Builders who fly long-range FPV keep asking us for something that lifts a really big battery. I want to sell them a bare quadcopter frame for 15 inch (381 mm) propellers, about 500 kits a year at around 250 dollars each. They add the motors, electronics and a 6 kg battery strapped on top. Each motor pulls up to 50 N, weighs about 0.3 kg with its propeller and hovers at 3,400 to 5,200 rpm; the arms mustn't ring at that speed. Keep 75 mm between propeller tips and the bare frame under 1.5 kg. The assembled bare frame has to fit a case 650 mm square and 100 mm high inside.

It has to take what people already own. Motors are up to 55 mm across, with four M4 threads 5 mm deep on a 30 mm circle and blades at least 30 mm above the mounting face. Their three 12 AWG leads need a protected way inward. The main boards use 30.5 mm square M3 holes. Give us more room ahead for 20, 25.5 and 40 mm M2 boards and 30.5 mm M3 ones, and behind for the same except the 40. The camera is 19 mm wide with M2 side screws. There's one SMA video antenna and two 915 MHz receiver antennas with 4 mm sleeves, to be held at right angles to each other.

They fly in dry weather off grass and gravel, so leave 20 mm under everything but the feet, and make the ground contact forgiving. It should take 50 N sideways at a motor when it tips over. A motor must come off in the field without dismantling the frame, and a bent arm without disturbing the boards. We have the usual small-airframe workshop for metal, plastics and composites, plus outside suppliers for moulding, casting, printing, profiles, sheet work and finishing.

## Design

**What the propellers and the case leave me**

Four 381 mm discs with 75 mm between tips need motors at least 456 mm apart, or 322 mm from the centre in a square X. The case sets the other end. I put the motors at 335 mm, which makes neighbours 474 mm apart and leaves 93 mm between tips. Going further out only makes the arms softer. The frame then measures about 578 mm square over its feet, so it fits the case rigid. Folding arms would add four hinges with play in them for no gain.

With 6 kg of battery, 1.2 kg of motors, the frame and some electronics, the aircraft weighs about 9 kg. Full thrust is 4 × 50 = 200 N, and I take all of it as pressing on the battery's seat.

**Arms that must not ring**

Hover is 57 to 87 turns a second. The tip carries about 0.42 kg: motor, propeller and some 0.12 kg of mount and foot. Between the outer root bolt and the motor there are 219.5 mm of arm.

A 25 mm square aluminium tube with a 1.5 mm wall has a second moment of about 12,700 mm⁴. Its tip stiffness is 3 × 69,000 × 12,700 / 219.5³ ≈ 250 N/mm, and with 0.42 kg that rings at about 120 Hz. A 1 mm wall gives about 103 Hz, too close once the root's own give is taken off. A round tube of the same diameter and wall has 60 % of the stiffness for 80 % of the mass, and nothing flat to bolt to. A solid aluminium bar 25 mm wide would have to be 18 mm thick for the same stiffness, at over three times the mass. Carbon tube would do well, but the kit price decides for stock 6063-T6, sawn, drilled, given one window and anodised.

Under thrust, strength is no issue. At the outer root bolt the moment is 50 × 219.5 = 11 N·m, and across the 8.1 mm holes the stress is about 15 MPa. Three times that at the holes' edges, 45 MPa, is still under the alloy's roughly 70 MPa in fatigue.

**Holding the root so that one arm can leave**

The arms lie between two centre plates, 25 mm apart and 3.5 mm thick. Two M4 bolts per arm, 38.5 mm apart, squeeze plates and tube together. Thin walls would buckle in, so each bolt runs in a bought aluminium spacer bonded flush in the tube. Measured from the middle of the bolts, thrust makes 50 × 239 = 12 N·m, or 480 N of push and pull between plates 25 mm apart. At 1.5 N·m each bolt gives about 1,900 N, so with friction of 0.2 the pair holds about 750 N at each plate when new, before the laminate creeps under the washers.

For sideways knocks two upright locks flank the tube, tabbed into both plates. With 50 N at the motor, the outer tabs see 50 × (335 − 76.5) / 35.5 = 364 N, shared by an upper and a lower tab of 12 × 2.5 mm: about 6 MPa in shear. Two M3 cross bolts tie locks and tube together. With the two M4 and two M3 bolts out, the arm slides outward while its locks stay in their slots. A milled clamp at each root would do the same job for more money.

The motor leads pass the root in the tube's four corners, each 7 × 8 mm between the spacers and the walls.

**Plates**

Centre plates, locks, motor plates and side plates are phenolic laminate and the long spine plates glass-epoxy, all drilled and routed from sheet. At 500 kits a year that needs no tools. Phenolic is cheaper and lighter than glass-epoxy and, unlike carbon sheet, doesn't short a board that touches it. I pay in strength: it has about a third of glass-epoxy's. A phenolic spine's wings would give from about 150 N, and the battery presses with 200 N, so both spine plates are glass-epoxy, for slightly more mass and money.

The two spine plates are 330 mm long and 2 mm thick, one outside each centre plate and 32 mm apart at nose and tail, with standoffs between. They carry the front and rear board bays. The nose is forked, 21 mm wide, so that a 19 mm camera can tilt between the prongs. The main stack hangs from the upper plates on four M3 × 30 screws.

**A motor that comes off from below**

The simple tip is a plate on the tube with short motor screws from beneath, but then the tube hides their heads. Instead the tube stops at 322 mm, short of all four screws, and an aluminium block carries on from its end. The block's 21.7 mm plug is bonded 30 mm deep into the 22 mm bore and pinned by a countersunk M3 bolt. The builder's M4 × 35 cap screws pass a 2.5 mm lower plate, the 25 mm block and the 3.5 mm motor plate, and enter the motor by 4 mm. Each goes in singly from below with the frame built. Thrust goes from the heads through the lower plate into the block.

The lower plate is 6061-T6, laser-cut, because laminate would creep under the heads. The block is milled alike from above and below, leaving a web round the cross bolt and a pillar round the pin. Leads turn down through a notch in the motor plate and run along these channels, never against a thread; the tightest way is 6.7 × 8.5 mm.

**Feet**

Two side plates per tip, 2.5 mm thick, take the tabs of the motor plate and lower plate and run down to 3 mm above the ground. They also rise 16 mm above the motor's face, outside the motor and below its blades. One M3 cross bolt draws them onto the block. The motor screws stand slightly wider than the arm, so the inner faces are relieved, which makes a left and a right plate.

Between them a soft TPU bumper slides on two 25 mm standoffs. Its toe stands 3 mm below the plates, because if it were flush their edges would hit hard flat ground too. Landing 9 kg at 1 m/s brings 9 × 1² / 2 = 4.5 J, or 1.1 J a foot. With roughly 200 mm² of contact, 8 mm of depth and a modulus of 20 MPa, the toe's stiffness is 20 × 200 / 8 = 500 N/mm. If it took all of that energy, it would squash by √(2 × 1,100 / 500) ≈ 2.1 mm. At 2,000 bumpers and 1,000 camera holders a year, moulding suits the price better than printing, so both are parted at the middle with 2° of draft.

**Antennas**

Three different holders at 500 a year each don't earn tools, so they are sintered in PA12. The video mast leans back 45°. One receiver antenna stands upright and one lies level, in clips of 3.7 mm bore for the 4 mm sleeves. PA12 is stiff, so each clip's stem is slit to let the jaws flex. All three holders sit at the tail, outside the propeller discs.

**Assembly and service**

Each arm is built on the bench: spacers and block bonded in, plates and pin, one side plate with standoffs and bumper, the other side plate, then the locks and cross bolts. The standoffs, lower antenna holder and camera holders go on the lower plates. The four arms drop into their slots, the lid with the board screws goes on top, and the root bolts close it. The antenna holders at the top come last. A rubber battery pad and straps are packed loose.

**Check against the brief**

- Tip gap: met, 93 mm.
- Case: met, about 578 × 578 × 90 mm in 650 × 650 × 100 mm, the height being at the video mast.
- Mass: about 1.4 kg as modelled, against 1.5 kg. To be weighed again once the centre plates and tube wall are settled: a 2 mm wall adds 43 mm² of aluminium along 4 × 260 mm, or 0.12 kg, and would miss unless some mass were saved elsewhere.
- Ground clearance: met by the frame itself, 22.5 mm under the level antenna's clips against 20 mm. A full half-wave antenna in the upright holder is about 164 mm long at 915 MHz, and centred 68 mm up it would reach the ground. The kit's instructions therefore have it clipped in by its lower half, its middle at least 20 + 82 = 102 mm up. The clips, 51 to 85 mm up, then grip it 17 to 51 mm below its middle. Whether the 4 mm sleeve reaches that far is to be checked; if it doesn't, the clearance is missed there and the holder must be redrawn, still within the case's height.
- Ringing: missed for now, with about 120 Hz for the arm alone against 87 Hz. The centre plates' give lowers it, and two-bladed propellers excite at twice their speed, which crosses it. If the plates give as much as the tube, 120 / √2 = 85 Hz is left, and a 2 mm wall lifts that only to about 90. Centre plates and tube wall must be reset together, from the root's measured give, to put the mounted arm near 100 Hz, midway between 87 and 2 × 57 = 114 Hz. To be tested.
- Thrust of 50 N: to be tested. The tube has margin by the workings above, the root's friction only while each bolt keeps 1,200 of its 1,900 N, so the preload left after creep has to be measured. I haven't worked out the centre plates' bending, and must before release.
- Sideways 50 N: to be tested. The 6 MPa in the lock tabs is shear alone, and they also bend, which is still to be worked out.
- 6 kg battery: to be tested, and only with the pack on the middle. I estimate that the glass-epoxy spine's wings bear about 450 N spread over the whole plate, against 200 N, but its overhangs only 90 to 150 N. I have yet to ask how long the packs are; any that bear on the overhangs need thicker spine plates. Eight screw heads stand 1.65 mm proud there, so the pad is 3 mm thick and holed round them.
- Motor and arm removal: met, once the motor's leads are disconnected.
- Motor fit: the hole pattern and the room are met, with the side plates 31 mm from the rotor axis against 27.5 mm, and 16 mm up against 30 mm; the screws are to be tested. They reach 4 mm into threads 5 mm deep, and one at the top of its length tolerance, 35.5 mm, ends 0.5 mm short of the bottom. With a 2 mm lower plate it would touch.
- Board, camera and antenna fits, and the lead way: met, with 30.5 mm M3 holes in all three places, 20 and 25.5 mm M2 ones ahead and behind, 40 mm ones ahead, 19 mm between the camera's seats, and 6.7 mm ways for leads about 4.5 mm thick. Clip grip, about 3 N by estimate, is to be tested.
- Forgiving ground contact: missed for now by the arms, and to be tested. The bumper's toe can squash by 3 mm before the side plates' edges touch hard flat ground, against about 2.1 mm by estimate. A hard landing may also turn the side plates a fraction of a degree before a tab bears. The arms may bend for good. The toe's 500 N/mm in series with the tube's 3 × 69,000 × 12,700 / 254³ ≈ 160 N/mm at the foot makes about 121 N/mm, so 1.1 J brings √(2 × 1,100 × 121) ≈ 520 N. At the outer root bolt that is 520 × 254 = 132 N·m, 12 times the moment of thrust, or about 180 MPa across the holes, and 6063-T6 yields from about 170 MPa. The root's give lowers this, but the centre plates must bear it as well: 520 × 273 / 25 ≈ 5,700 N each, where friction holds 750 N. The toe must be made softer, with more than 3 mm of travel.
- Price: not costed; that needs quotes before release. Stock tube, phenolic sheet, moulded soft parts and untooled antenna holders serve it.

**Open points**

- Not yet in the model that follows: the reset centre plates, the tube wall with the block's plug to suit, and the softer toe.
- All three hold up the frame's release.

design.py (build123d, millimetres) builds the pieces and their assembly, and ends with product, the parts list, where each made piece names the folder of its shop programs. Its other words: bodies: what moves as one, the first standing still; joins: how the copies of a body hold; joints: a tree, each at 0 in the pose drawn; order: each copy with the way it comes from, and how far; carries: the load of its use; yearly: how many are made in a year; spec: the ratings, loads, sizes and flows of such a product; tools: tool points with their payload.

FILE: design.py
"""PT15: a bare 15 inch long-range quadcopter frame. The nose points to -y, the arms lie on the diagonals."""

import math

from build123d import *


# Stock and holes
LAMINATE, GLASS_LAMINATE = "phenolic laminate", "glass-epoxy laminate"
NYLON = "PA12"
ELASTOMER = "TPU"
ALUMINIUM, EXTRUSION = "aluminium 6061-T6", "aluminium 6063-T6"
DRAFT, PIN_DRAFT = 2, 1  # both ways from a parting at the middle
PLATE_T = 3.5  # centre plates and motor plates
SIDE_T = 2.5  # root locks and tip side plates
THIN_T = 2  # spine plates
LOWER_PLATE_T = 2.5  # lower tip plates; keeps the longest M4x35 off the bottom of the motor's threads
M2_CLEAR, M3_CLEAR, M4_CLEAR = 2.2, 3.2, 4.2
M3_LOOSE, M4_LOOSE = 3.4, 4.4  # in the square block and the lower tip plate
M3_SINK = 6.8  # 90 degree countersink for an ISO 10642 head
TAB_PLAY = 0.1  # at each routed edge of a tab
SHEET_PLAY = 0.2  # at each face of a tab, since sheet and tube vary in thickness
TAB_LEAD = 0.4  # lead-in chamfer on a tab's corners
RELIEF_D = 2.2  # cutter relief where a square corner must seat

# Layout
MOTOR_R = 335  # centre to each rotor axis
ARMS = ((315, -1), (45, -1), (135, 1), (225, -1))  # heading, and the side that has the window and the nuts
TUBE, TUBE_WALL, TUBE_L = 25, 1.5, 260
TUBE_CORNER = 1.5
TUBE_START = 62  # from the centre
TUBE_Z = 35.5  # underside above the floor
TUBE_MID, TUBE_TOP = TUBE_Z + TUBE / 2, TUBE_Z + TUBE
BODY_Z, BODY_TOP = TUBE_Z - PLATE_T, TUBE_TOP + PLATE_T
SPINE_Z, SPINE_TOP = BODY_Z - THIN_T, BODY_TOP + THIN_T
WINDOW_R, WINDOW_L, WINDOW_H, WINDOW_CORNER = 197.5, 9, 14, 1.6

# Arm root; R is measured from the centre along the arm
ROOT_PITCH = 38.5
ROOT_BOLT_R = (77, 77 + ROOT_PITCH)
ROOT_CROSS_R = (69, 69 + ROOT_PITCH)
LOCK_START, LOCK_L = 62, 62
LOCK_TAB_R, LOCK_TAB_L = (76.5, 112), 12
LOCK_NOTCH_Z, LOCK_NOTCH_L, LOCK_NOTCH_H = 6, 4, 3  # notch in the inner end

# Crush sleeves: plain spacers as long as the tube is wide, bonded flush in both its walls with retaining compound.
# They take the squeeze of the root and cross bolts and keep the motor leads off their threads
ROOT_SLEEVE_D, CROSS_SLEEVE_D, SLEEVE_PLAY, SLEEVE_CHAMFER = 8, 6, 0.1, 0.3

# Centre plate: a quarter of the outline as (x, y, corner radius)
BODY_HALF = 100
BODY_QUARTER = [(84, 49, 4), (BODY_HALF, 62, 4), (BODY_HALF, 88, 5), (88, BODY_HALF, 5), (62, BODY_HALF, 4), (29, 65.5, 4)]
STRAP_SLOTS = ((61, 48, 5), (37, 31, 4))  # x, length, width
LIGHTENING_Y, LIGHTENING_L, LIGHTENING_W = 43, 28, 10  # slots under the spine plates
STACK = 30.5  # flight stack, 30.5 x 30.5 M3
POST_X, POST_Y = 20, 60  # standoffs between the centre plates

# Spine plate: the +x half of the outline from the nose to the tail
NOSE_X, NOSE_Y = 18.5, -142.5  # nose standoffs
TAIL_X, TAIL_Y = 12, 177  # tail standoffs
SPINE_HALF = [
    (7, -115, 3), (10.5, -119, 3), (10.5, -136, 5), (14.5, -147, 4), (23, -147, 4), (23, -81, 4), (27, -76, 4),
    (27, -56, 2), (33, -51, 3), (33, 43, 3), (26, 49, 2), (26, 54, 2), (33, 60, 3), (33, 97, 4), (21, 103, 6),
    (21, 176, 4), (15, 183, 4),
]
SPINE_SLOTS = ((0, -90.5, 21, 4), (0, 84, 30, 6), (0, 153.5, 37, 5), (-27.5, 79, 30, 5), (27.5, 79, 30, 5))  # x, y, length, width
FRONT_BAY_Y, REAR_BAY_Y = -91, 118
BAY_M2 = (20, 25.5)  # 20 x 20 and 25.5 x 25.5 M2 boards; both bays also take 30.5 x 30.5 M3
FRONT_BAY_M2 = 40  # 40 x 40 M2 boards

# Arm tip; X is measured outward from the rotor axis, Z from the floor
# Motor face: 4 x M4 on a 30 mm circle. The builder's ISO 4762 M4x35 screws go in and out singly from below, with the frame built:
# they pass lower tip plate, square block and motor plate, reach 4 into the motor, and clamp all four together
MOTOR_PCD, MOTOR_BORE = 30, 13
MOTOR_SCREW = MOTOR_PCD / 2 * math.cos(math.radians(45))
SHANK_RELIEF_W, SHANK_RELIEF_DEPTH = 3, 0.4  # for the motor screws, in the side plates' inner faces
HEAD_RELIEF_W, HEAD_RELIEF_DEPTH, HEAD_RELIEF_CORNER = 6.6, 1.8, 1.6  # for their heads, open downward
HEAD_RELIEF_TOP = TUBE_Z - LOWER_PLATE_T + HEAD_RELIEF_CORNER
LEAD_NOTCH_L, LEAD_NOTCH_W, LEAD_NOTCH_CORNER = 6, 15, 3  # three 12 AWG leads turn down into the arm here
MOTOR_PAD_L, MOTOR_PAD_W, MOTOR_PAD_TAPER = 26, 32, 4
TIP_PLATE_START, MOTOR_PLATE_END, LOWER_PLATE_END, TIP_PLATE_CORNER = -42.5, 43, 19, 1  # outer ends
TIP_PLATE_W = TUBE - 2 * TAB_PLAY
TIP_BOLT_X, TIP_CROSS_X = -36.5, 5.5
MOTOR_TABS = ((-35, 6), (35.5, 7))  # centre, length
MOTOR_TAB_ROOM = 0.3  # above these tabs: the pad rests on the side plates, so a thick sheet grows upward only
LOWER_TAB = (7, 15)
TIP_SPACERS = ((34.5, 8), (54.5, 62.5))  # toe and nose
HORN_TOP, LUG_TOP, KEEL_Z = 80, 66.5, 30
SIDE_TOE_Z = 3  # the side plates end here, above the bumper's toe
TIP_FRONT = [(50, HORN_TOP, 4), (60, 62.5, 6), (39, 0, 4)]  # the bumper's horn, nose and toe; the side plate shares the first two
SIDE_OUTLINE = [
    (-48.5, 60, 4), (-48.5, LUG_TOP, 4), (-30.5, LUG_TOP, 2), (-27, TUBE_TOP, 2), (28, TUBE_TOP, 5), (32, HORN_TOP, 3),
    *TIP_FRONT[:2], (40, SIDE_TOE_Z, 4), (27, SIDE_TOE_Z, 4), (24, KEEL_Z, 15), (-6, KEEL_Z, 4),
]
BUMPER_INSIDE = [(28.5, 13, 4), (39, 13, 2), (53, 55.5, 2), (49.5, 59, 3.5), (49.5, 65.5, 3.5), (52, 69.5, 2), (48, 76.5, 2)]
BUMPER_OUTLINE = [(34, 76.5, 1), (34, HORN_TOP, 1), *TIP_FRONT, (28.5, 0, 4), *BUMPER_INSIDE]
GROOVES = ((0, 16, 59), (-7, 4, 34), (7, 4, 34))  # across, from and to along the bumper's lower face
GROOVE_W, GROOVE_DEPTH, GROOVE_DRAFT = 3.4, 1.5, 10

# Square block: bonded into the tube's outer end with epoxy and pinned by the tip bolt, it fills the tip under the motor
BLOCK_X = TUBE_START + TUBE_L - MOTOR_R  # its shoulder
BLOCK_PLUG_L, BLOCK_HEAD_L, BLOCK_LEAD, BOND_LINE = 30, 29, 0.5, 0.15
PLUG = TUBE - 2 * (TUBE_WALL + BOND_LINE)
SCREW_WAY_W, SCREW_WAY_CORNER, SCREW_WAY_Y = 5.3, 2.6, 8.3  # open ways for the motor screws in its sides; Y is their floor
BLOCK_NECK_L = 3  # the inner ways run on so far past the shoulder
# The motor leads run in smooth channels above and below a web that encloses the cross bolt,
# and pass on both sides of a pillar that encloses the tip bolt
BLOCK_WEB, BLOCK_PILLAR_D = 5, 5.6
CHANNEL_W, CHANNEL_WIDE, CHANNEL_BEND, CHANNEL_FLARE, CHANNEL_RUN_OUT = 14, 19, 4, 1, 3.5
CHANNEL_TAPER = (-5, -11)  # from the shoulder

# Standoffs
STANDOFF_D, STANDOFF_THREAD_L, STANDOFF_DRILL_L, STANDOFF_CHAMFER = 5, 9, 13, 0.3  # depths
M3_TAP_DRILL, M3_PITCH = 2.5, 0.5
LONG_STANDOFF_L = BODY_TOP - BODY_Z
BUMPER_BORE = STANDOFF_D + 0.1

# Camera holder, about its standoff
CAMERA_W = 19  # micro FPV camera, M2 side screws
CAMERA_SLEEVE_D, CAMERA_WALL, CAMERA_REACH = 9, 5, 19
CAMERA_MOUTH, CAMERA_WAIST = STANDOFF_D + 0.3, STANDOFF_D - 0.3  # the bore narrows to its middle, where it grips the standoff
CAMERA_NECK, CAMERA_FACE_Y, CAMERA_BACK_Y = 3, 7, 9  # where the web leaves the sleeve and meets the wall
CAMERA_SCREW_Y, CAMERA_RECESS_H, CAMERA_RECESS_W, CAMERA_RECESS_DEPTH, CAMERA_RECESS_DRAFT = 13, 17, 5, 2, 3

# Video antenna holder, about the middle between the tail standoffs
VIDEO_BASE_W, VIDEO_BASE_FRONT, VIDEO_BASE_REAR, VIDEO_BASE_T, VIDEO_BASE_CORNER = 33, 13, 6, 3.5, 4
MAST_D, MAST_FOOT_D, MAST_FLARE_L, MAST_L, MAST_RAKE, MAST_Y = 11.5, 20, 15, 28.5, 45, -2
MAST_ROOT_L = 5.3  # the foot runs on so far, into the base and down to its underside, where it backs the jack's pocket
SMA_BORE, SMA_FLATS, SMA_WALL = 6.7, 8.4, 2.5  # SMA bulkhead jack, 1/4-36 with an 8 mm hexagon, put in from below
CABLE_ARCH_D = 5

# Receiver antenna holders for two 915 MHz T antennas
EYE_D, EYE_T, HEAD_ROOM_D = 7.5, 2, 6.5
CLIP_D, CLIP_BORE, CLIP_GAP, CLIP_MOUTH, CLIP_L = 6, 3.7, 3.4, 4.4, 7  # they snap over a 4 mm sleeve, and stay sprung on it
UPRIGHT_BAR, UPRIGHT_CLIP = (16, 6), (9, 11)  # from its screw
UPRIGHT_BAR_D, UPRIGHT_WEB, UPRIGHT_ARM_H, UPRIGHT_SPAN, UPRIGHT_MID, UPRIGHT_BEVEL = 5, 4, 5, 34, -1.5, 5
UPRIGHT_STEP = 1.5  # from the screw to where the arm rises round its head
CLIP_STEM = 3
CLIP_SLIT_W, CLIP_SLIT_L = 1, 5.5
LEVEL_T, LEVEL_ROOT, LEVEL_REACH, LEVEL_DROP = 4.5, 6, 27, 4.5

# Bought screws: thread, head diameter, head height, key. M4 is tightened to 1.5 N m, M3 to 0.6 N m, or 0.2 N m on the nylon holders
BUTTON_M3, BUTTON_M4, CAP_M3, SUNK_M3 = (3, 5.7, 1.65, 2), (4, 7.6, 2.2, 2.5), (3, 5.5, 3, 2.5), (3, 6.72, 1.86, 2)
NUT_M3, NUT_M4 = (3, 5.5, 2.4, 4), (4, 7, 3.2, 5)  # thread, across flats, hexagon height, height
WASHER_BORE, WASHER_D, WASHER_T = 4.3, 9, 0.8

ON_BASE = (Align.CENTER, Align.CENTER, Align.MIN)


def rounded_outline(corners):
    """A face through (x, y, radius) corners; radius 0 leaves a corner sharp."""
    with BuildSketch(mode=Mode.PRIVATE) as outline:
        Polygon(*[corner[:2] for corner in corners], align=None)
        for x, y, radius in corners:
            if radius:
                fillet(outline.vertices().sort_by_distance((x, y, 0))[0], radius)
    face = outline.face()
    return face if face.normal_at().Z > 0 else -face


def tab_pair(x, length, width, reach):
    """Two tabs that stand out from the edges of a strip along X."""
    with BuildSketch(mode=Mode.PRIVATE) as tabs:
        with Locations((x, 0)):
            Rectangle(length, width + 2 * reach)
        chamfer(tabs.vertices(), TAB_LEAD)
    return tabs.sketch


def tab_reliefs(x, length, width):
    """Half-round reliefs at the roots of such tabs, so that the shoulders seat."""
    with BuildSketch(mode=Mode.PRIVATE) as reliefs:
        with Locations((x, 0)), GridLocations(length + RELIEF_D, width, 2, 2):
            Circle(RELIEF_D / 2)
    return reliefs.sketch


def tab_slot_size(length, thickness):
    """Overall length and width of a round-ended slot whose straight part takes the whole tab."""
    width = thickness + 2 * SHEET_PLAY
    return length + width, width


def make_centre_plate():
    half = [(x, -y, r) for x, y, r in reversed(BODY_QUARTER)] + BODY_QUARTER
    with BuildPart() as plate:
        with BuildSketch():
            add(rounded_outline(half + [(-x, -y, r) for x, y, r in half]))
            for x, length, width in STRAP_SLOTS:
                with GridLocations(2 * x, 0, 2, 1):
                    SlotOverall(length, width, rotation=90, mode=Mode.SUBTRACT)
            with GridLocations(0, 2 * LIGHTENING_Y, 1, 2):
                SlotOverall(LIGHTENING_L, LIGHTENING_W, mode=Mode.SUBTRACT)
            for r in LOCK_TAB_R:
                with PolarLocations(r, len(ARMS), start_angle=45), GridLocations(0, TUBE + SIDE_T, 1, 2):
                    SlotOverall(*tab_slot_size(LOCK_TAB_L, SIDE_T), mode=Mode.SUBTRACT)
        extrude(amount=PLATE_T)
        for r in ROOT_BOLT_R:
            with PolarLocations(r, len(ARMS), start_angle=45):
                Hole(M4_CLEAR / 2)
        with GridLocations(STACK, STACK, 2, 2):
            Hole(M3_CLEAR / 2)
        with GridLocations(2 * POST_X, 2 * POST_Y, 2, 2):
            Hole(M3_CLEAR / 2)
    return plate.part


def make_spine_plate():
    with BuildPart() as plate:
        with BuildSketch():
            add(rounded_outline(SPINE_HALF + [(-x, y, r) for x, y, r in reversed(SPINE_HALF)]))
            for x, y, length, width in SPINE_SLOTS:
                with Locations((x, y)):
                    SlotOverall(length, width, rotation=90, mode=Mode.SUBTRACT)
        extrude(amount=THIN_T)
        with Locations((0, FRONT_BAY_Y), (0, 0), (0, REAR_BAY_Y)), GridLocations(STACK, STACK, 2, 2):
            Hole(M3_CLEAR / 2)
        for pitch in BAY_M2:
            with Locations((0, FRONT_BAY_Y), (0, REAR_BAY_Y)), GridLocations(pitch, pitch, 2, 2):
                Hole(M2_CLEAR / 2)
        with Locations((0, FRONT_BAY_Y)), GridLocations(FRONT_BAY_M2, FRONT_BAY_M2, 2, 2):
            Hole(M2_CLEAR / 2)
        with Locations(*POSTS, *END_POSTS):
            Hole(M3_CLEAR / 2)
    return plate.part


def make_arm_tube():
    """Along +X from its inner end, with the window toward +Y."""
    with BuildPart() as tube:
        with BuildSketch(Plane.YZ):
            RectangleRounded(TUBE, TUBE, TUBE_CORNER)
            Rectangle(TUBE - 2 * TUBE_WALL, TUBE - 2 * TUBE_WALL, mode=Mode.SUBTRACT)
        extrude(amount=TUBE_L)
        with Locations(*[(r - TUBE_START, 0) for r in ROOT_BOLT_R]):
            Hole((ROOT_SLEEVE_D + SLEEVE_PLAY) / 2)
        with Locations((MOTOR_R + TIP_BOLT_X - TUBE_START, 0)):
            Hole(M3_CLEAR / 2)
        with Locations(Plane.XZ), Locations(*[(r - TUBE_START, 0) for r in ROOT_CROSS_R]):
            Hole((CROSS_SLEEVE_D + SLEEVE_PLAY) / 2)
        with BuildSketch(Plane.XZ), Locations((WINDOW_R - TUBE_START, 0)):
            RectangleRounded(WINDOW_L, WINDOW_H, WINDOW_CORNER)
        extrude(amount=-TUBE, mode=Mode.SUBTRACT)
    return tube.part


def make_root_lock():
    """Along +X from its inner end; Y is the height from the tube's axis."""
    with BuildPart() as lock:
        with BuildSketch():
            Rectangle(LOCK_L, TUBE, align=(Align.MIN, Align.CENTER))
            for r in LOCK_TAB_R:
                add(tab_pair(r - LOCK_START, LOCK_TAB_L, TUBE, PLATE_T))
                add(tab_reliefs(r - LOCK_START, LOCK_TAB_L, TUBE), mode=Mode.SUBTRACT)
            with Locations((0, LOCK_NOTCH_Z - TUBE / 2)):
                SlotOverall(2 * LOCK_NOTCH_L, LOCK_NOTCH_H, mode=Mode.SUBTRACT)
        extrude(amount=SIDE_T)
        with Locations(*[(r - LOCK_START, 0) for r in ROOT_CROSS_R]):
            Hole(M3_CLEAR / 2)
    return lock.part


def lead_channel():
    """The plan of the square block's channels, which run out past both its ends."""
    narrow, wide, mouth = CHANNEL_W / 2, CHANNEL_WIDE / 2, BLOCK_HEAD_L + CHANNEL_RUN_OUT
    half = [
        (mouth, narrow + CHANNEL_FLARE + CHANNEL_RUN_OUT, 0), (BLOCK_HEAD_L - CHANNEL_FLARE, narrow, CHANNEL_BEND),
        (CHANNEL_TAPER[0], narrow, CHANNEL_BEND), (CHANNEL_TAPER[1], wide, CHANNEL_BEND), (-BLOCK_PLUG_L - CHANNEL_RUN_OUT, wide, 0),
    ]
    return rounded_outline(half + [(x, -y, r) for x, y, r in reversed(half)])


def make_square_block():
    """Along X, with its shoulder at the origin; it is the same either way up."""
    ways = [(-BLOCK_NECK_L, -MOTOR_SCREW - BLOCK_X + SCREW_WAY_W / 2), (MOTOR_SCREW - BLOCK_X - SCREW_WAY_W / 2, MOTOR_SCREW - BLOCK_X + SCREW_WAY_W / 2)]
    with BuildPart() as block:
        Box(BLOCK_PLUG_L, PLUG, PLUG, align=(Align.MAX, Align.CENTER, Align.CENTER))
        chamfer(block.edges().group_by(Axis.X)[0], BLOCK_LEAD)
        Box(BLOCK_HEAD_L, TUBE, TUBE, align=(Align.MIN, Align.CENTER, Align.CENTER))
        with BuildSketch():
            for start, end in ways:
                with Locations(((start + end) / 2, 0)), GridLocations(0, 2 * SCREW_WAY_Y + TUBE, 1, 2):
                    RectangleRounded(end - start, TUBE, SCREW_WAY_CORNER)
        extrude(amount=TUBE / 2, both=True, mode=Mode.SUBTRACT)
        with BuildSketch(Plane.XY.offset(BLOCK_WEB / 2), Plane.XY.offset(-TUBE / 2)):
            add(lead_channel())
            with Locations((TIP_BOLT_X - BLOCK_X, 0)):
                Circle(BLOCK_PILLAR_D / 2, mode=Mode.SUBTRACT)
        extrude(amount=(TUBE - BLOCK_WEB) / 2, mode=Mode.SUBTRACT)
        with Locations((TIP_BOLT_X - BLOCK_X, 0)):
            Hole(M3_LOOSE / 2)
        with Locations(Plane.XZ), Locations((TIP_CROSS_X - BLOCK_X, 0)):
            Hole(M3_LOOSE / 2)
    return block.part


def make_motor_plate():
    edge, pad = TIP_PLATE_W / 2, MOTOR_PAD_L / 2
    half = [
        (TIP_PLATE_START, edge, TIP_PLATE_CORNER), (-pad - MOTOR_PAD_TAPER, edge, 2), (-pad, MOTOR_PAD_W / 2, 2),
        (pad, MOTOR_PAD_W / 2, 2), (pad + MOTOR_PAD_TAPER, edge, 2), (MOTOR_PLATE_END, edge, TIP_PLATE_CORNER),
    ]
    with BuildPart() as plate:
        with BuildSketch():
            add(rounded_outline(half + [(x, -y, r) for x, y, r in reversed(half)]))
            for x, length in MOTOR_TABS:
                add(tab_pair(x, length, TIP_PLATE_W, SIDE_T + TAB_PLAY))
                add(tab_reliefs(x, length, TIP_PLATE_W), mode=Mode.SUBTRACT)
            with Locations((MOTOR_PLATE_END, 0)):
                RectangleRounded(2 * LEAD_NOTCH_L, LEAD_NOTCH_W, LEAD_NOTCH_CORNER, mode=Mode.SUBTRACT)
        extrude(amount=PLATE_T)
        Hole(MOTOR_BORE / 2)
        with Locations((TIP_BOLT_X, 0, PLATE_T)):
            CounterSinkHole(M3_CLEAR / 2, M3_SINK / 2, counter_sink_angle=90)
        with PolarLocations(MOTOR_PCD / 2, 4, start_angle=45):
            Hole(M4_CLEAR / 2)
    return plate.part


def make_lower_tip_plate():
    """The washer plate under the heads of the motor screws."""
    with BuildPart() as plate:
        with BuildSketch():
            with Locations((TIP_PLATE_START, 0)):
                RectangleRounded(LOWER_PLATE_END - TIP_PLATE_START, TIP_PLATE_W, TIP_PLATE_CORNER, align=(Align.MIN, Align.CENTER))
            add(tab_pair(*LOWER_TAB, TIP_PLATE_W, SIDE_T + TAB_PLAY))
            add(tab_reliefs(*LOWER_TAB, TIP_PLATE_W), mode=Mode.SUBTRACT)
            for side in SIDES:
                SlotCenterPoint((-MOTOR_SCREW, side * TUBE / 2), (-MOTOR_SCREW, side * MOTOR_SCREW), M4_LOOSE, mode=Mode.SUBTRACT)
        extrude(amount=LOWER_PLATE_T)
        with Locations(*[(MOTOR_SCREW, side * MOTOR_SCREW) for side in SIDES]):
            Hole(M4_LOOSE / 2)
        with Locations((TIP_BOLT_X, 0)):
            Hole(M3_CLEAR / 2)
    return plate.part


def make_tip_side_plate():
    """X is outward from the rotor axis, Y the height above the floor; the face at +Z lies on the arm.
    The motor plate's pad rests on the top edge, its tabs have play in the slots, and the cross bolt clamps the plate in place."""
    inset = RELIEF_D / math.sqrt(2) - TAB_PLAY
    with BuildPart() as plate:
        with BuildSketch():
            add(rounded_outline(SIDE_OUTLINE))
            for x, length in MOTOR_TABS:
                slot_l, slot_h = length + 2 * TAB_PLAY, SHEET_PLAY + PLATE_T + MOTOR_TAB_ROOM
                with Locations((x, BODY_TOP + MOTOR_TAB_ROOM - slot_h / 2)):
                    Rectangle(slot_l, slot_h, mode=Mode.SUBTRACT)
                    with GridLocations(slot_l - inset, slot_h - inset, 2, 2):
                        Circle(RELIEF_D / 2, mode=Mode.SUBTRACT)
            with Locations((LOWER_TAB[0], TUBE_Z - LOWER_PLATE_T / 2)):
                SlotOverall(*tab_slot_size(LOWER_TAB[1], LOWER_PLATE_T), mode=Mode.SUBTRACT)
        extrude(amount=SIDE_T)
        with Locations((TIP_CROSS_X, TUBE_MID), *TIP_SPACERS):
            Hole(M3_CLEAR / 2)
        with BuildSketch(Plane.XY.offset(SIDE_T)), Locations((0, TUBE_MID)), GridLocations(2 * MOTOR_SCREW, 0, 2, 1):
            Rectangle(SHANK_RELIEF_W, TUBE + 2 * LOWER_PLATE_T)
        extrude(amount=-SHANK_RELIEF_DEPTH, mode=Mode.SUBTRACT)
        with BuildSketch(Plane.XY.offset(SIDE_T)), Locations((0, KEEL_Z)), GridLocations(2 * MOTOR_SCREW, 0, 2, 1):
            RectangleRounded(HEAD_RELIEF_W, 2 * (HEAD_RELIEF_TOP - KEEL_Z), HEAD_RELIEF_CORNER)
        extrude(amount=-HEAD_RELIEF_DEPTH, mode=Mode.SUBTRACT)
    return plate.part


def make_mirrored_side_plate():
    """For the other side of the tip; the face at -Z lies on the arm."""
    with BuildPart() as plate:
        add(make_tip_side_plate())
        mirror(about=Plane.XY.offset(SIDE_T / 2), mode=Mode.REPLACE)
    return plate.part


def bumper_seat():
    """The bumper's place on a side plate: its X runs up the grooved face from the toe."""
    (nose_x, nose_z, _), (toe_x, toe_z, _) = TIP_FRONT[1:]
    return Pos(toe_x, toe_z) * Rot(0, 0, math.degrees(math.atan2(nose_z - toe_z, nose_x - toe_x)))


def bumper_grooves():
    with BuildPart(mode=Mode.PRIVATE) as grooves:
        with BuildSketch(Plane.XZ):
            for across, start, end in GROOVES:
                with Locations(((start + end) / 2, across)):
                    SlotOverall(end - start, GROOVE_W)
        extrude(amount=-GROOVE_DEPTH, taper=GROOVE_DRAFT)
    return grooves.part


def make_bumper():
    """Centred on Z, with its grooved face toward -Y."""
    side_plate, half = bumper_seat().inverse(), TIP_PLATE_W / 2
    with BuildPart() as bumper:
        with BuildSketch(), Locations(side_plate):
            add(rounded_outline(BUMPER_OUTLINE))
        extrude(amount=half)
        draft(bumper.faces().filter_by(Axis.Z, reverse=True), Plane.XY, DRAFT)
        with Locations(side_plate), Locations(*TIP_SPACERS):
            Cone(BUMPER_BORE / 2, BUMPER_BORE / 2 + half * math.tan(math.radians(PIN_DRAFT)), half, align=ON_BASE, mode=Mode.SUBTRACT)
        mirror(about=Plane.XY)
        add(bumper_grooves(), mode=Mode.SUBTRACT)
    return bumper.part


def standoff(length):
    """A round aluminium standoff, tapped M3 at both ends."""
    with BuildPart() as post:
        Cylinder(STANDOFF_D / 2, length, align=ON_BASE)
        chamfer(post.edges().filter_by(GeomType.CIRCLE), STANDOFF_CHAMFER)
        with Locations(Plane.XY.reverse(), Plane.XY.offset(length)):
            CounterBoreHole(M3_TAP_DRILL / 2, BUTTON_M3[0] / 2, STANDOFF_THREAD_L, depth=STANDOFF_DRILL_L)
    return post.part


def make_short_standoff():
    return standoff(TUBE)


def make_long_standoff():
    return standoff(LONG_STANDOFF_L)


def camera_screw_seat():
    """The recess for the head of the camera's side screw, and its hole."""
    back = CAMERA_W / 2 - NOSE_X + CAMERA_WALL
    with BuildPart(mode=Mode.PRIVATE) as seat:
        with BuildSketch(Plane.YZ.offset(back)), Locations((CAMERA_SCREW_Y, 0)):
            SlotOverall(CAMERA_RECESS_H, CAMERA_RECESS_W, rotation=90)
        extrude(amount=-CAMERA_RECESS_DEPTH, taper=CAMERA_RECESS_DRAFT)
        with BuildSketch(Plane.YZ.offset(back)), Locations((CAMERA_SCREW_Y, 0)):
            Circle(M2_CLEAR / 2)
        extrude(amount=-CAMERA_WALL)
    return seat.part


def make_camera_holder():
    """The half on the +x side, about the middle of its standoff; turned over, it is the other half."""
    face = CAMERA_W / 2 - NOSE_X
    back = face + CAMERA_WALL
    web = [
        (-CAMERA_NECK, -CAMERA_NECK, 0.5), (CAMERA_NECK, CAMERA_NECK, 0.5), (back, CAMERA_BACK_Y, 2),
        (back, CAMERA_REACH, 1), (face, CAMERA_REACH, 1), (face, CAMERA_FACE_Y, 3),
    ]
    with BuildPart() as holder:
        with BuildSketch():
            Circle(CAMERA_SLEEVE_D / 2)
            add(rounded_outline(web))
        extrude(amount=LONG_STANDOFF_L / 2, taper=DRAFT)
        Cone(CAMERA_WAIST / 2, CAMERA_MOUTH / 2, LONG_STANDOFF_L / 2, align=ON_BASE, mode=Mode.SUBTRACT)
        mirror(about=Plane.XY)
        add(camera_screw_seat(), mode=Mode.SUBTRACT)
    return holder.part


def make_video_antenna_holder():
    rake, foot = math.radians(MAST_RAKE), MAST_FOOT_D / 2
    mast = Plane((0, MAST_Y, 0), x_dir=(1, 0, 0), z_dir=(0, math.sin(rake), math.cos(rake)))
    with BuildPart() as holder:
        with BuildSketch(Plane(mast.origin, x_dir=mast.x_dir, z_dir=-mast.y_dir)):
            with BuildLine():
                Polyline((foot, 0), (foot, -MAST_ROOT_L), (0, -MAST_ROOT_L), (0, MAST_L), (MAST_D / 2, MAST_L), (MAST_D / 2, MAST_FLARE_L))
                TangentArc((MAST_D / 2, MAST_FLARE_L), (foot, 0), tangent=(0, -1))
            make_face()
        revolve(axis=Axis(mast.origin, mast.z_dir))
        split(bisect_by=Plane.XY)
        with BuildSketch(), Locations((0, -VIDEO_BASE_FRONT)):
            RectangleRounded(VIDEO_BASE_W, VIDEO_BASE_FRONT + VIDEO_BASE_REAR, VIDEO_BASE_CORNER, align=(Align.CENTER, Align.MIN))
        extrude(amount=VIDEO_BASE_T)
        with Locations(mast):
            Hole(SMA_BORE / 2)
        with BuildSketch(mast.offset(MAST_L - SMA_WALL)):
            RegularPolygon(SMA_FLATS / 2, 6, major_radius=False)
        extrude(amount=-2 * MAST_L, mode=Mode.SUBTRACT)
        with BuildSketch(Plane.XZ.offset(VIDEO_BASE_FRONT)):
            Circle(CABLE_ARCH_D / 2)
        extrude(amount=-VIDEO_BASE_FRONT - MAST_Y, mode=Mode.SUBTRACT)
        with GridLocations(2 * TAIL_X, 0, 2, 1):
            Hole(M3_CLEAR / 2)
    return holder.part


def clip_mouth():
    """Bore and flared mouth of an antenna clip, open toward +X, and the slit behind them."""
    lip, rim = CLIP_BORE / 2, CLIP_D / 2
    with BuildSketch(mode=Mode.PRIVATE) as mouth:
        Circle(lip)
        Polygon((0, -CLIP_GAP / 2), (lip, -CLIP_GAP / 2), (rim, -CLIP_MOUTH / 2), (rim, CLIP_MOUTH / 2), (lip, CLIP_GAP / 2), (0, CLIP_GAP / 2), align=None)
        SlotCenterPoint((-CLIP_SLIT_L / 2, 0), (0, 0), CLIP_SLIT_W)
    return mouth.sketch


def make_upright_antenna_holder():
    """About its screw, with the eye's underside on z = 0."""
    bar, clip = Vector(*UPRIGHT_BAR), Vector(*UPRIGHT_CLIP)
    foot, top = UPRIGHT_MID - UPRIGHT_SPAN / 2, UPRIGHT_MID + UPRIGHT_SPAN / 2
    opening = math.degrees(math.atan2(clip.Y - bar.Y, clip.X - bar.X))
    outward = (bar - clip).normalized()
    with BuildPart() as holder:
        for start, height in ((0, EYE_T), (UPRIGHT_STEP, UPRIGHT_ARM_H)):
            with BuildSketch(Plane((0, 0, 0), x_dir=bar, z_dir=(0, 0, 1))):
                Polygon((start, -EYE_D / 2), (HEAD_ROOM_D, -EYE_D / 2), (bar.length, -UPRIGHT_WEB / 2), (bar.length, UPRIGHT_WEB / 2), (HEAD_ROOM_D, EYE_D / 2), (start, EYE_D / 2), align=None)
            extrude(amount=height)
        Cylinder(EYE_D / 2, EYE_T, align=ON_BASE)
        with Locations((0, 0, UPRIGHT_ARM_H)):
            CounterBoreHole(M3_CLEAR / 2, HEAD_ROOM_D / 2, UPRIGHT_ARM_H - EYE_T)
        with Locations(bar + (0, 0, foot)):
            Cylinder(UPRIGHT_BAR_D / 2, UPRIGHT_SPAN, align=ON_BASE)
        with BuildSketch(Plane.XY.offset(foot), Plane.XY.offset(top - CLIP_L)):
            SlotCenterPoint((bar + clip) / 2, bar, CLIP_STEM)
            with Locations(clip):
                Circle(CLIP_D / 2)
                add(clip_mouth(), rotation=opening, mode=Mode.SUBTRACT)
        extrude(amount=CLIP_L)
        split(bisect_by=Plane(bar + outward * UPRIGHT_BAR_D / 2 + (0, 0, top - UPRIGHT_BEVEL), z_dir=outward + (0, 0, 1)), keep=Keep.BOTTOM)
    return holder.part


def make_level_antenna_holder():
    """About the middle between its screws, hanging below z = 0."""
    slope = math.degrees(math.atan2(LEVEL_T / 2 - LEVEL_DROP, LEVEL_REACH - LEVEL_ROOT))
    with BuildPart() as holder:
        with BuildSketch():
            SlotCenterToCenter(2 * TAIL_X, EYE_D)
        extrude(amount=-LEVEL_T)
        with BuildSketch(*[Plane.YZ.offset(x) for x in (-TAIL_X, TAIL_X)]):
            Polygon((0, 0), (0, -LEVEL_T), (LEVEL_ROOT, -LEVEL_T), (LEVEL_REACH, -LEVEL_DROP - CLIP_STEM / 2), (LEVEL_REACH, CLIP_STEM / 2 - LEVEL_DROP), (LEVEL_ROOT, 0), align=None)
            with Locations((LEVEL_REACH, -LEVEL_DROP)):
                Circle(CLIP_D / 2)
                add(clip_mouth(), rotation=slope, mode=Mode.SUBTRACT)
        extrude(amount=CLIP_L / 2, both=True)
        with GridLocations(2 * TAIL_X, 0, 2, 1):
            Hole(M3_CLEAR / 2)
    return holder.part


def screw(style, size, length):
    """A socket screw with a button, cap or countersunk head; the shank points to -Z."""
    d, head_d, head_h, key = size
    top = 0 if style == "sunk" else head_h
    with BuildPart() as part:
        with BuildSketch(Plane.XZ):
            with BuildLine():
                shank = [(0, top), (0, -length), (0.4 * d, -length), (d / 2, 0.1 * d - length)]
                if style == "button":
                    Polyline((0.7 * key, top), *shank, (d / 2, 0), (head_d / 2, 0), (head_d / 2, 0.15 * head_h))
                    RadiusArc((head_d / 2, 0.15 * head_h), (0.7 * key, top), -0.55 * head_d)
                elif style == "cap":
                    Polyline(*shank, (d / 2, 0), (head_d / 2, 0), (head_d / 2, 0.9 * head_h), (0.45 * head_d, top), close=True)
                else:
                    Polyline(*shank, (d / 2, -head_h), (head_d / 2, 0), close=True)
            make_face()
        revolve(axis=Axis.Z)
        with BuildSketch(Plane.XY.offset(top)):
            RegularPolygon(key / 2, 6, major_radius=False)
        extrude(amount=-0.6 * head_h, mode=Mode.SUBTRACT)
    return part.part


def locknut(size):
    d, flats, hexagon_h, height = size
    with BuildPart() as nut:
        with BuildSketch():
            RegularPolygon(flats / 2, 6, major_radius=False)
        extrude(amount=hexagon_h)
        Cylinder(0.47 * flats, height, align=ON_BASE)
        chamfer(nut.edges().group_by(Axis.Z)[-1], 0.07 * flats)
        Hole(d / 2)
    return nut.part


def make_root_bolt():
    return screw("button", BUTTON_M4, 40)


def make_cross_bolt():
    return screw("cap", CAP_M3, 35)


def make_tip_bolt():
    return screw("sunk", SUNK_M3, 40)


def make_short_screw():
    return screw("button", BUTTON_M3, 8)


def make_long_screw():
    return screw("button", BUTTON_M3, 12)


def make_stack_screw():
    return screw("button", BUTTON_M3, 30)


def make_locknut_m3():
    return locknut(NUT_M3)


def make_locknut_m4():
    return locknut(NUT_M4)


def make_washer():
    with BuildPart() as washer:
        Cylinder(WASHER_D / 2, WASHER_T, align=ON_BASE)
        Hole(WASHER_BORE / 2)
    return washer.part


def sleeve(outside, bore):
    with BuildPart() as spacer:
        Cylinder(outside / 2, TUBE)
        chamfer(spacer.edges().filter_by(GeomType.CIRCLE), SLEEVE_CHAMFER)
        Hole(bore / 2)
    return spacer.part


def make_root_sleeve():
    return sleeve(ROOT_SLEEVE_D, M4_CLEAR)


def make_cross_sleeve():
    return sleeve(CROSS_SLEEVE_D, M3_CLEAR)


# Places
POSTS = [(x, y) for y in (-POST_Y, POST_Y) for x in (-POST_X, POST_X)]
NOSE_POSTS = [(-NOSE_X, NOSE_Y), (NOSE_X, NOSE_Y)]
TAIL_POSTS = [(-TAIL_X, TAIL_Y), (TAIL_X, TAIL_Y)]
END_POSTS = NOSE_POSTS + TAIL_POSTS
STACK_HOLES = [(x, y) for y in (-STACK / 2, STACK / 2) for x in (-STACK / 2, STACK / 2)]
ROOTS = [(Rot(0, 0, heading), side) for heading, side in ARMS]
TIPS = [(root * Pos(MOTOR_R, 0, 0), side) for root, side in ROOTS]
SIDES = (-1, 1)
OVER, ON_EDGE = Rot(180, 0, 0), Rot(90, 0, 0)


def across(x, offset, z, side):
    """A place on one side of an arm, with its Z pointing away from the arm."""
    return Pos(x, side * offset, z) * Rot(-90 * side, 0, 0)


def flank(x, z, side):
    """The place of a plate that stands against one side of the tube."""
    return Pos(x, side * (TUBE + SIDE_T) / 2 + SIDE_T / 2, z) * ON_EDGE


if __name__ == "__main__":
    centre_plate, spine_plate, arm_tube, root_lock = make_centre_plate(), make_spine_plate(), make_arm_tube(), make_root_lock()
    square_block, motor_plate, lower_tip_plate = make_square_block(), make_motor_plate(), make_lower_tip_plate()
    tip_side_plate, mirrored_side_plate = make_tip_side_plate(), make_mirrored_side_plate()
    bumper, camera_holder, root_sleeve, cross_sleeve = make_bumper(), make_camera_holder(), make_root_sleeve(), make_cross_sleeve()
    short_standoff, long_standoff = make_short_standoff(), make_long_standoff()
    root_bolt, cross_bolt, tip_bolt, washer = make_root_bolt(), make_cross_bolt(), make_tip_bolt(), make_washer()
    short_screw, long_screw, stack_screw = make_short_screw(), make_long_screw(), make_stack_screw()
    locknut_m3, locknut_m4 = make_locknut_m3(), make_locknut_m4()
    side_face, video_top = TUBE / 2 + SIDE_T, SPINE_TOP + VIDEO_BASE_T
    assembly = Compound(children=[
        Pos(0, 0, BODY_Z) * centre_plate,  # Centre plate-1
        Pos(0, 0, TUBE_TOP) * centre_plate,  # Centre plate-2
        Pos(0, 0, SPINE_Z) * spine_plate,  # Spine plate-1
        Pos(0, 0, BODY_TOP) * spine_plate,  # Spine plate-2
        *[root * Pos(TUBE_START, 0, TUBE_MID) * Rot(90 - 90 * side, 0, 0) * arm_tube for root, side in ROOTS],  # Arm tube
        *[root * flank(LOCK_START, TUBE_MID, side) * root_lock for root, _ in ROOTS for side in SIDES],  # Root lock
        *[root * Pos(r, 0, TUBE_MID) * root_sleeve for root, _ in ROOTS for r in ROOT_BOLT_R],  # Root sleeve
        *[root * Pos(r, 0, TUBE_MID) * ON_EDGE * cross_sleeve for root, _ in ROOTS for r in ROOT_CROSS_R],  # Cross sleeve
        *[tip * Pos(BLOCK_X, 0, TUBE_MID) * square_block for tip, _ in TIPS],  # Square block
        *[tip * Pos(0, 0, TUBE_TOP) * motor_plate for tip, _ in TIPS],  # Motor plate
        *[tip * Pos(0, 0, TUBE_Z - LOWER_PLATE_T) * lower_tip_plate for tip, _ in TIPS],  # Lower tip plate
        *[tip * flank(0, 0, 1) * tip_side_plate for tip, _ in TIPS],  # Tip side plate
        *[tip * flank(0, 0, -1) * mirrored_side_plate for tip, _ in TIPS],  # Mirrored side plate
        *[tip * ON_EDGE * bumper_seat() * bumper for tip, _ in TIPS],  # Bumper
        *[tip * across(x, -TUBE / 2, z, 1) * short_standoff for tip, _ in TIPS for x, z in TIP_SPACERS],  # Short standoff
        *[Pos(x, y, TUBE_Z) * short_standoff for x, y in POSTS],  # Short standoff
        *[Pos(x, y, BODY_Z) * long_standoff for x, y in END_POSTS],  # Long standoff
        Pos(-NOSE_X, NOSE_Y, TUBE_MID) * Rot(0, 180, 0) * camera_holder,  # Camera holder-1
        Pos(NOSE_X, NOSE_Y, TUBE_MID) * camera_holder,  # Camera holder-2
        Pos(0, TAIL_Y, SPINE_TOP) * make_video_antenna_holder(),  # Video antenna holder-1
        Pos(TAIL_X, TAIL_Y, video_top) * make_upright_antenna_holder(),  # Upright antenna holder-1
        Pos(0, TAIL_Y, SPINE_Z) * make_level_antenna_holder(),  # Level antenna holder-1
        *[root * Pos(r, 0, BODY_TOP) * washer for root, _ in ROOTS for r in ROOT_BOLT_R],  # Washer
        *[root * Pos(r, 0, BODY_Z) * OVER * washer for root, _ in ROOTS for r in ROOT_BOLT_R],  # Washer
        *[root * Pos(r, 0, BODY_TOP + WASHER_T) * root_bolt for root, _ in ROOTS for r in ROOT_BOLT_R],  # Root bolt
        *[root * Pos(r, 0, BODY_Z - WASHER_T) * OVER * locknut_m4 for root, _ in ROOTS for r in ROOT_BOLT_R],  # Locknut M4
        *[root * across(r, side_face, TUBE_MID, -side) * cross_bolt for root, side in ROOTS for r in ROOT_CROSS_R],  # Cross bolt
        *[tip * across(TIP_CROSS_X, side_face, TUBE_MID, -side) * cross_bolt for tip, side in TIPS],  # Cross bolt
        *[tip * Pos(TIP_BOLT_X, 0, BODY_TOP) * tip_bolt for tip, _ in TIPS],  # Tip bolt
        *[Pos(x, y, SPINE_TOP) * stack_screw for x, y in STACK_HOLES],  # Stack screw
        *[root * across(r, side_face, TUBE_MID, side) * locknut_m3 for root, side in ROOTS for r in ROOT_CROSS_R],  # Locknut M3
        *[tip * across(TIP_CROSS_X, side_face, TUBE_MID, side) * locknut_m3 for tip, side in TIPS],  # Locknut M3
        *[tip * Pos(TIP_BOLT_X, 0, TUBE_Z - LOWER_PLATE_T) * OVER * locknut_m3 for tip, _ in TIPS],  # Locknut M3
        *[Pos(x, y, TUBE_TOP) * OVER * locknut_m3 for x, y in STACK_HOLES],  # Locknut M3
        *[tip * across(x, side_face, z, side) * short_screw for tip, _ in TIPS for side in SIDES for x, z in TIP_SPACERS],  # Short screw, thread lock
        *[Pos(x, y, SPINE_Z) * OVER * short_screw for x, y in NOSE_POSTS],  # Short screw, thread lock
        *[Pos(x, y, SPINE_TOP) * short_screw for x, y in NOSE_POSTS],  # Short screw, thread lock
        *[Pos(x, y, SPINE_Z) * OVER * long_screw for x, y in POSTS],  # Long screw, thread lock
        *[Pos(x, y, SPINE_Z - LEVEL_T) * OVER * long_screw for x, y in TAIL_POSTS],  # Long screw, thread lock
        *[Pos(x, y, SPINE_TOP) * long_screw for x, y in POSTS],  # Long screw, thread lock
        Pos(-TAIL_X, TAIL_Y, video_top) * long_screw,  # Long screw, thread lock-11
        Pos(TAIL_X, TAIL_Y, video_top + EYE_T) * long_screw,  # Long screw, thread lock-12
    ])


SHORT_SCREW, LONG_SCREW = "Short screw, thread lock", "Long screw, thread lock"
UP, DOWN = [0, 0, 1], [0, 0, -1]


def put(piece, numbers, way=None, travel=45):
    step = {"put": [f"{piece}-{n}" for n in numbers]}
    return step | {"from": way, "travel": travel} if way else step


def arm_group(k):
    """Arm k (from 1), built on the bench."""
    heading, nut_side = ARMS[k - 1]
    c, s = math.cos(math.radians(heading)), math.sin(math.radians(heading))
    way = {side: [-side * s, side * c, 0] for side in SIDES}
    pair = (2 * k - 1, 2 * k)
    return {"group": f"arm {k}", "steps": [
        put("Arm tube", [k]),
        put("Root sleeve", pair, [0, 0, nut_side]),
        put("Cross sleeve", pair, way[nut_side]),
        put("Square block", [k], [c, s, 0]),
        put("Motor plate", [k], UP),
        put("Lower tip plate", [k], DOWN),
        put("Tip bolt", [k], UP),
        put("Locknut M3", [12 + k], DOWN),
        put("Mirrored side plate", [k], way[-1]),
        put("Short standoff", pair, way[1]),
        put(SHORT_SCREW, (4 * k - 3, 4 * k - 2), way[-1]),
        put("Bumper", [k], way[1]),
        put("Tip side plate", [k], way[1]),
        put(SHORT_SCREW, (4 * k - 1, 4 * k), way[1]),
        put("Root lock", pair[:1], way[-1]),
        put("Root lock", pair[1:], way[1]),
        put("Cross bolt", (*pair, 8 + k), way[-nut_side]),
        put("Locknut M3", (*pair, 8 + k), way[nut_side]),
    ]}


def tapped_ends(length):
    return [{"male": False, "d": 3, "pitch": M3_PITCH, "from": [0, 0, a], "to": [0, 0, b]} for a, b in ((0, STANDOFF_THREAD_L), (length, length - STANDOFF_THREAD_L))]


def made(folder, material, finish, **more):
    return {"folder": folder, "material": material, "finish": finish, **more}


# The frame is sold bare: motors, propellers, boards, camera, battery and their cables are the builder's,
# so it has no drive, supply rail or moving joint of its own.
# The kit's rubber battery pad, which stands above the screw heads, and its four straps are packed loose for the builder, and are left out
product = {
    "name": "PT15 long-range FPV quadcopter frame",
    "yearly": 500,
    "pieces": {
        "Centre plate": made("centre_plate", LAMINATE, "#262626 plastic"),
        "Spine plate": made("spine_plate", GLASS_LAMINATE, "#262626 plastic"),
        "Arm tube": made("arm_tube", EXTRUSION, "#3e3e3c anodised"),
        "Root lock": made("root_lock", LAMINATE, "#262626 plastic"),
        "Square block": made("square_block", ALUMINIUM, "black anodised"),
        "Motor plate": made("motor_plate", LAMINATE, "#262626 plastic"),
        "Lower tip plate": made("lower_tip_plate", ALUMINIUM, "black anodised"),
        "Tip side plate": made("tip_side_plate", LAMINATE, "#262626 plastic"),
        "Mirrored side plate": made("mirrored_side_plate", LAMINATE, "#262626 plastic"),
        "Bumper": made("bumper", ELASTOMER, "black plastic"),
        "Short standoff": made("short_standoff", ALUMINIUM, "black anodised", threads=tapped_ends(TUBE)),
        "Long standoff": made("long_standoff", ALUMINIUM, "black anodised", threads=tapped_ends(LONG_STANDOFF_L)),
        "Camera holder": made("camera_holder", ELASTOMER, "black plastic"),
        "Video antenna holder": made("video_antenna_holder", NYLON, "black plastic"),
        "Upright antenna holder": made("upright_antenna_holder", NYLON, "black plastic"),
        "Level antenna holder": made("level_antenna_holder", NYLON, "black plastic"),
        "Root sleeve": {"bought": f"round spacer {ROOT_SLEEVE_D} x {M4_CLEAR} x {TUBE}", "material": ALUMINIUM, "finish": "black anodised"},
        "Cross sleeve": {"bought": f"round spacer {CROSS_SLEEVE_D} x {M3_CLEAR} x {TUBE}", "material": ALUMINIUM, "finish": "black anodised"},
        "Root bolt": {"bought": "ISO7380 M4x40", "finish": "zinc steel"},  # class 12.9 with a bright zinc flake coat
        "Washer": {"bought": "ISO7089 M4", "finish": "zinc steel"},
        "Locknut M4": {"bought": "ISO10511 M4", "finish": "zinc steel"},
        "Cross bolt": {"bought": "ISO4762 M3x35", "finish": "grey zinc flake"},
        "Tip bolt": {"bought": "ISO10642 M3x40", "finish": "grey zinc flake"},
        "Stack screw": {"bought": "ISO7380 M3x30", "finish": "zinc steel"},
        "Locknut M3": {"bought": "ISO10511 M3", "finish": "grey zinc flake"},
        SHORT_SCREW: {"bought": "ISO7380 M3x8", "finish": "zinc steel"},
        LONG_SCREW: {"bought": "ISO7380 M3x12", "finish": "zinc steel"},
    },
    "bodies": {"frame": []},
    "joins": [
        *[[f"Camera holder-{k}", f"Long standoff-{k}", "press"] for k in (1, 2)],
        *[[f"Square block-{k}", f"Arm tube-{k}", "glue"] for k in range(1, 5)],
        *[[f"{piece}-{n}", f"Arm tube-{k}", "glue"] for k in range(1, 5) for piece in ("Root sleeve", "Cross sleeve") for n in (2 * k - 1, 2 * k)],
    ],
    "joints": [],
    "order": [
        *[arm_group(k) for k in range(1, 5)],
        {"group": "lid", "steps": [
            put("Centre plate", [2]),
            put("Spine plate", [2], UP),
            put("Stack screw", range(1, 5), UP),
            put("Locknut M3", range(17, 21), DOWN),
        ]},
        put("Spine plate", [1]),
        put("Centre plate", [1], UP),
        put("Short standoff", range(9, 13), UP),
        put("Long standoff", range(1, 5), UP),
        put("Level antenna holder", [1], DOWN),
        put(LONG_SCREW, range(1, 7), DOWN),
        put(SHORT_SCREW, (17, 18), DOWN),
        put("Camera holder", (1, 2), UP),
        *[{"put": [f"@arm {k}"], "from": UP, "travel": 70} for k in range(1, 5)],
        {"put": ["@lid"], "from": UP, "travel": 45},
        put("Washer", range(1, 9), UP),
        put("Root bolt", range(1, 9), UP),
        put("Washer", range(9, 17), DOWN),
        put("Locknut M4", range(1, 9), DOWN),
        put(SHORT_SCREW, (19, 20), UP),
        put("Video antenna holder", [1], UP),
        put("Upright antenna holder", [1], UP),
        put(LONG_SCREW, range(7, 13), UP),
    ],
    "tools": [{"on": "Spine plate-2", "at": [0, 0, SPINE_TOP], "payload_kg": 6}],
    "carries": [{"on": ["Spine plate-2"], "newtons": 60}],
    "spec": {
        "size": [578, 578, 90],
        "grams": 1380,
        # An estimated 50 N of thrust at each motor pulls on its screws, which lift the lower tip plate and the square block;
        # together they press the battery on the spine, and the spine on the plate under it
        "loads": [
            {"on": "Square block-1", "newtons": 50, "way": UP, "at": [round(v, 1) for v in (TIPS[0][0] * Pos(0, 0, TUBE_Z)).position]},  # the four arms are alike
            *[{"on": copy, "newtons": 200, "way": DOWN, "at": [0, 0, z]} for copy, z in (("Spine plate-2", SPINE_TOP), ("Centre plate-2", BODY_TOP))],
        ],
        "mates": [[f"Motor plate-{k}", f"PCD {MOTOR_PCD}"] for k in range(1, 5)] + [["Centre plate-2", f"holes {STACK}"]],
    },
}
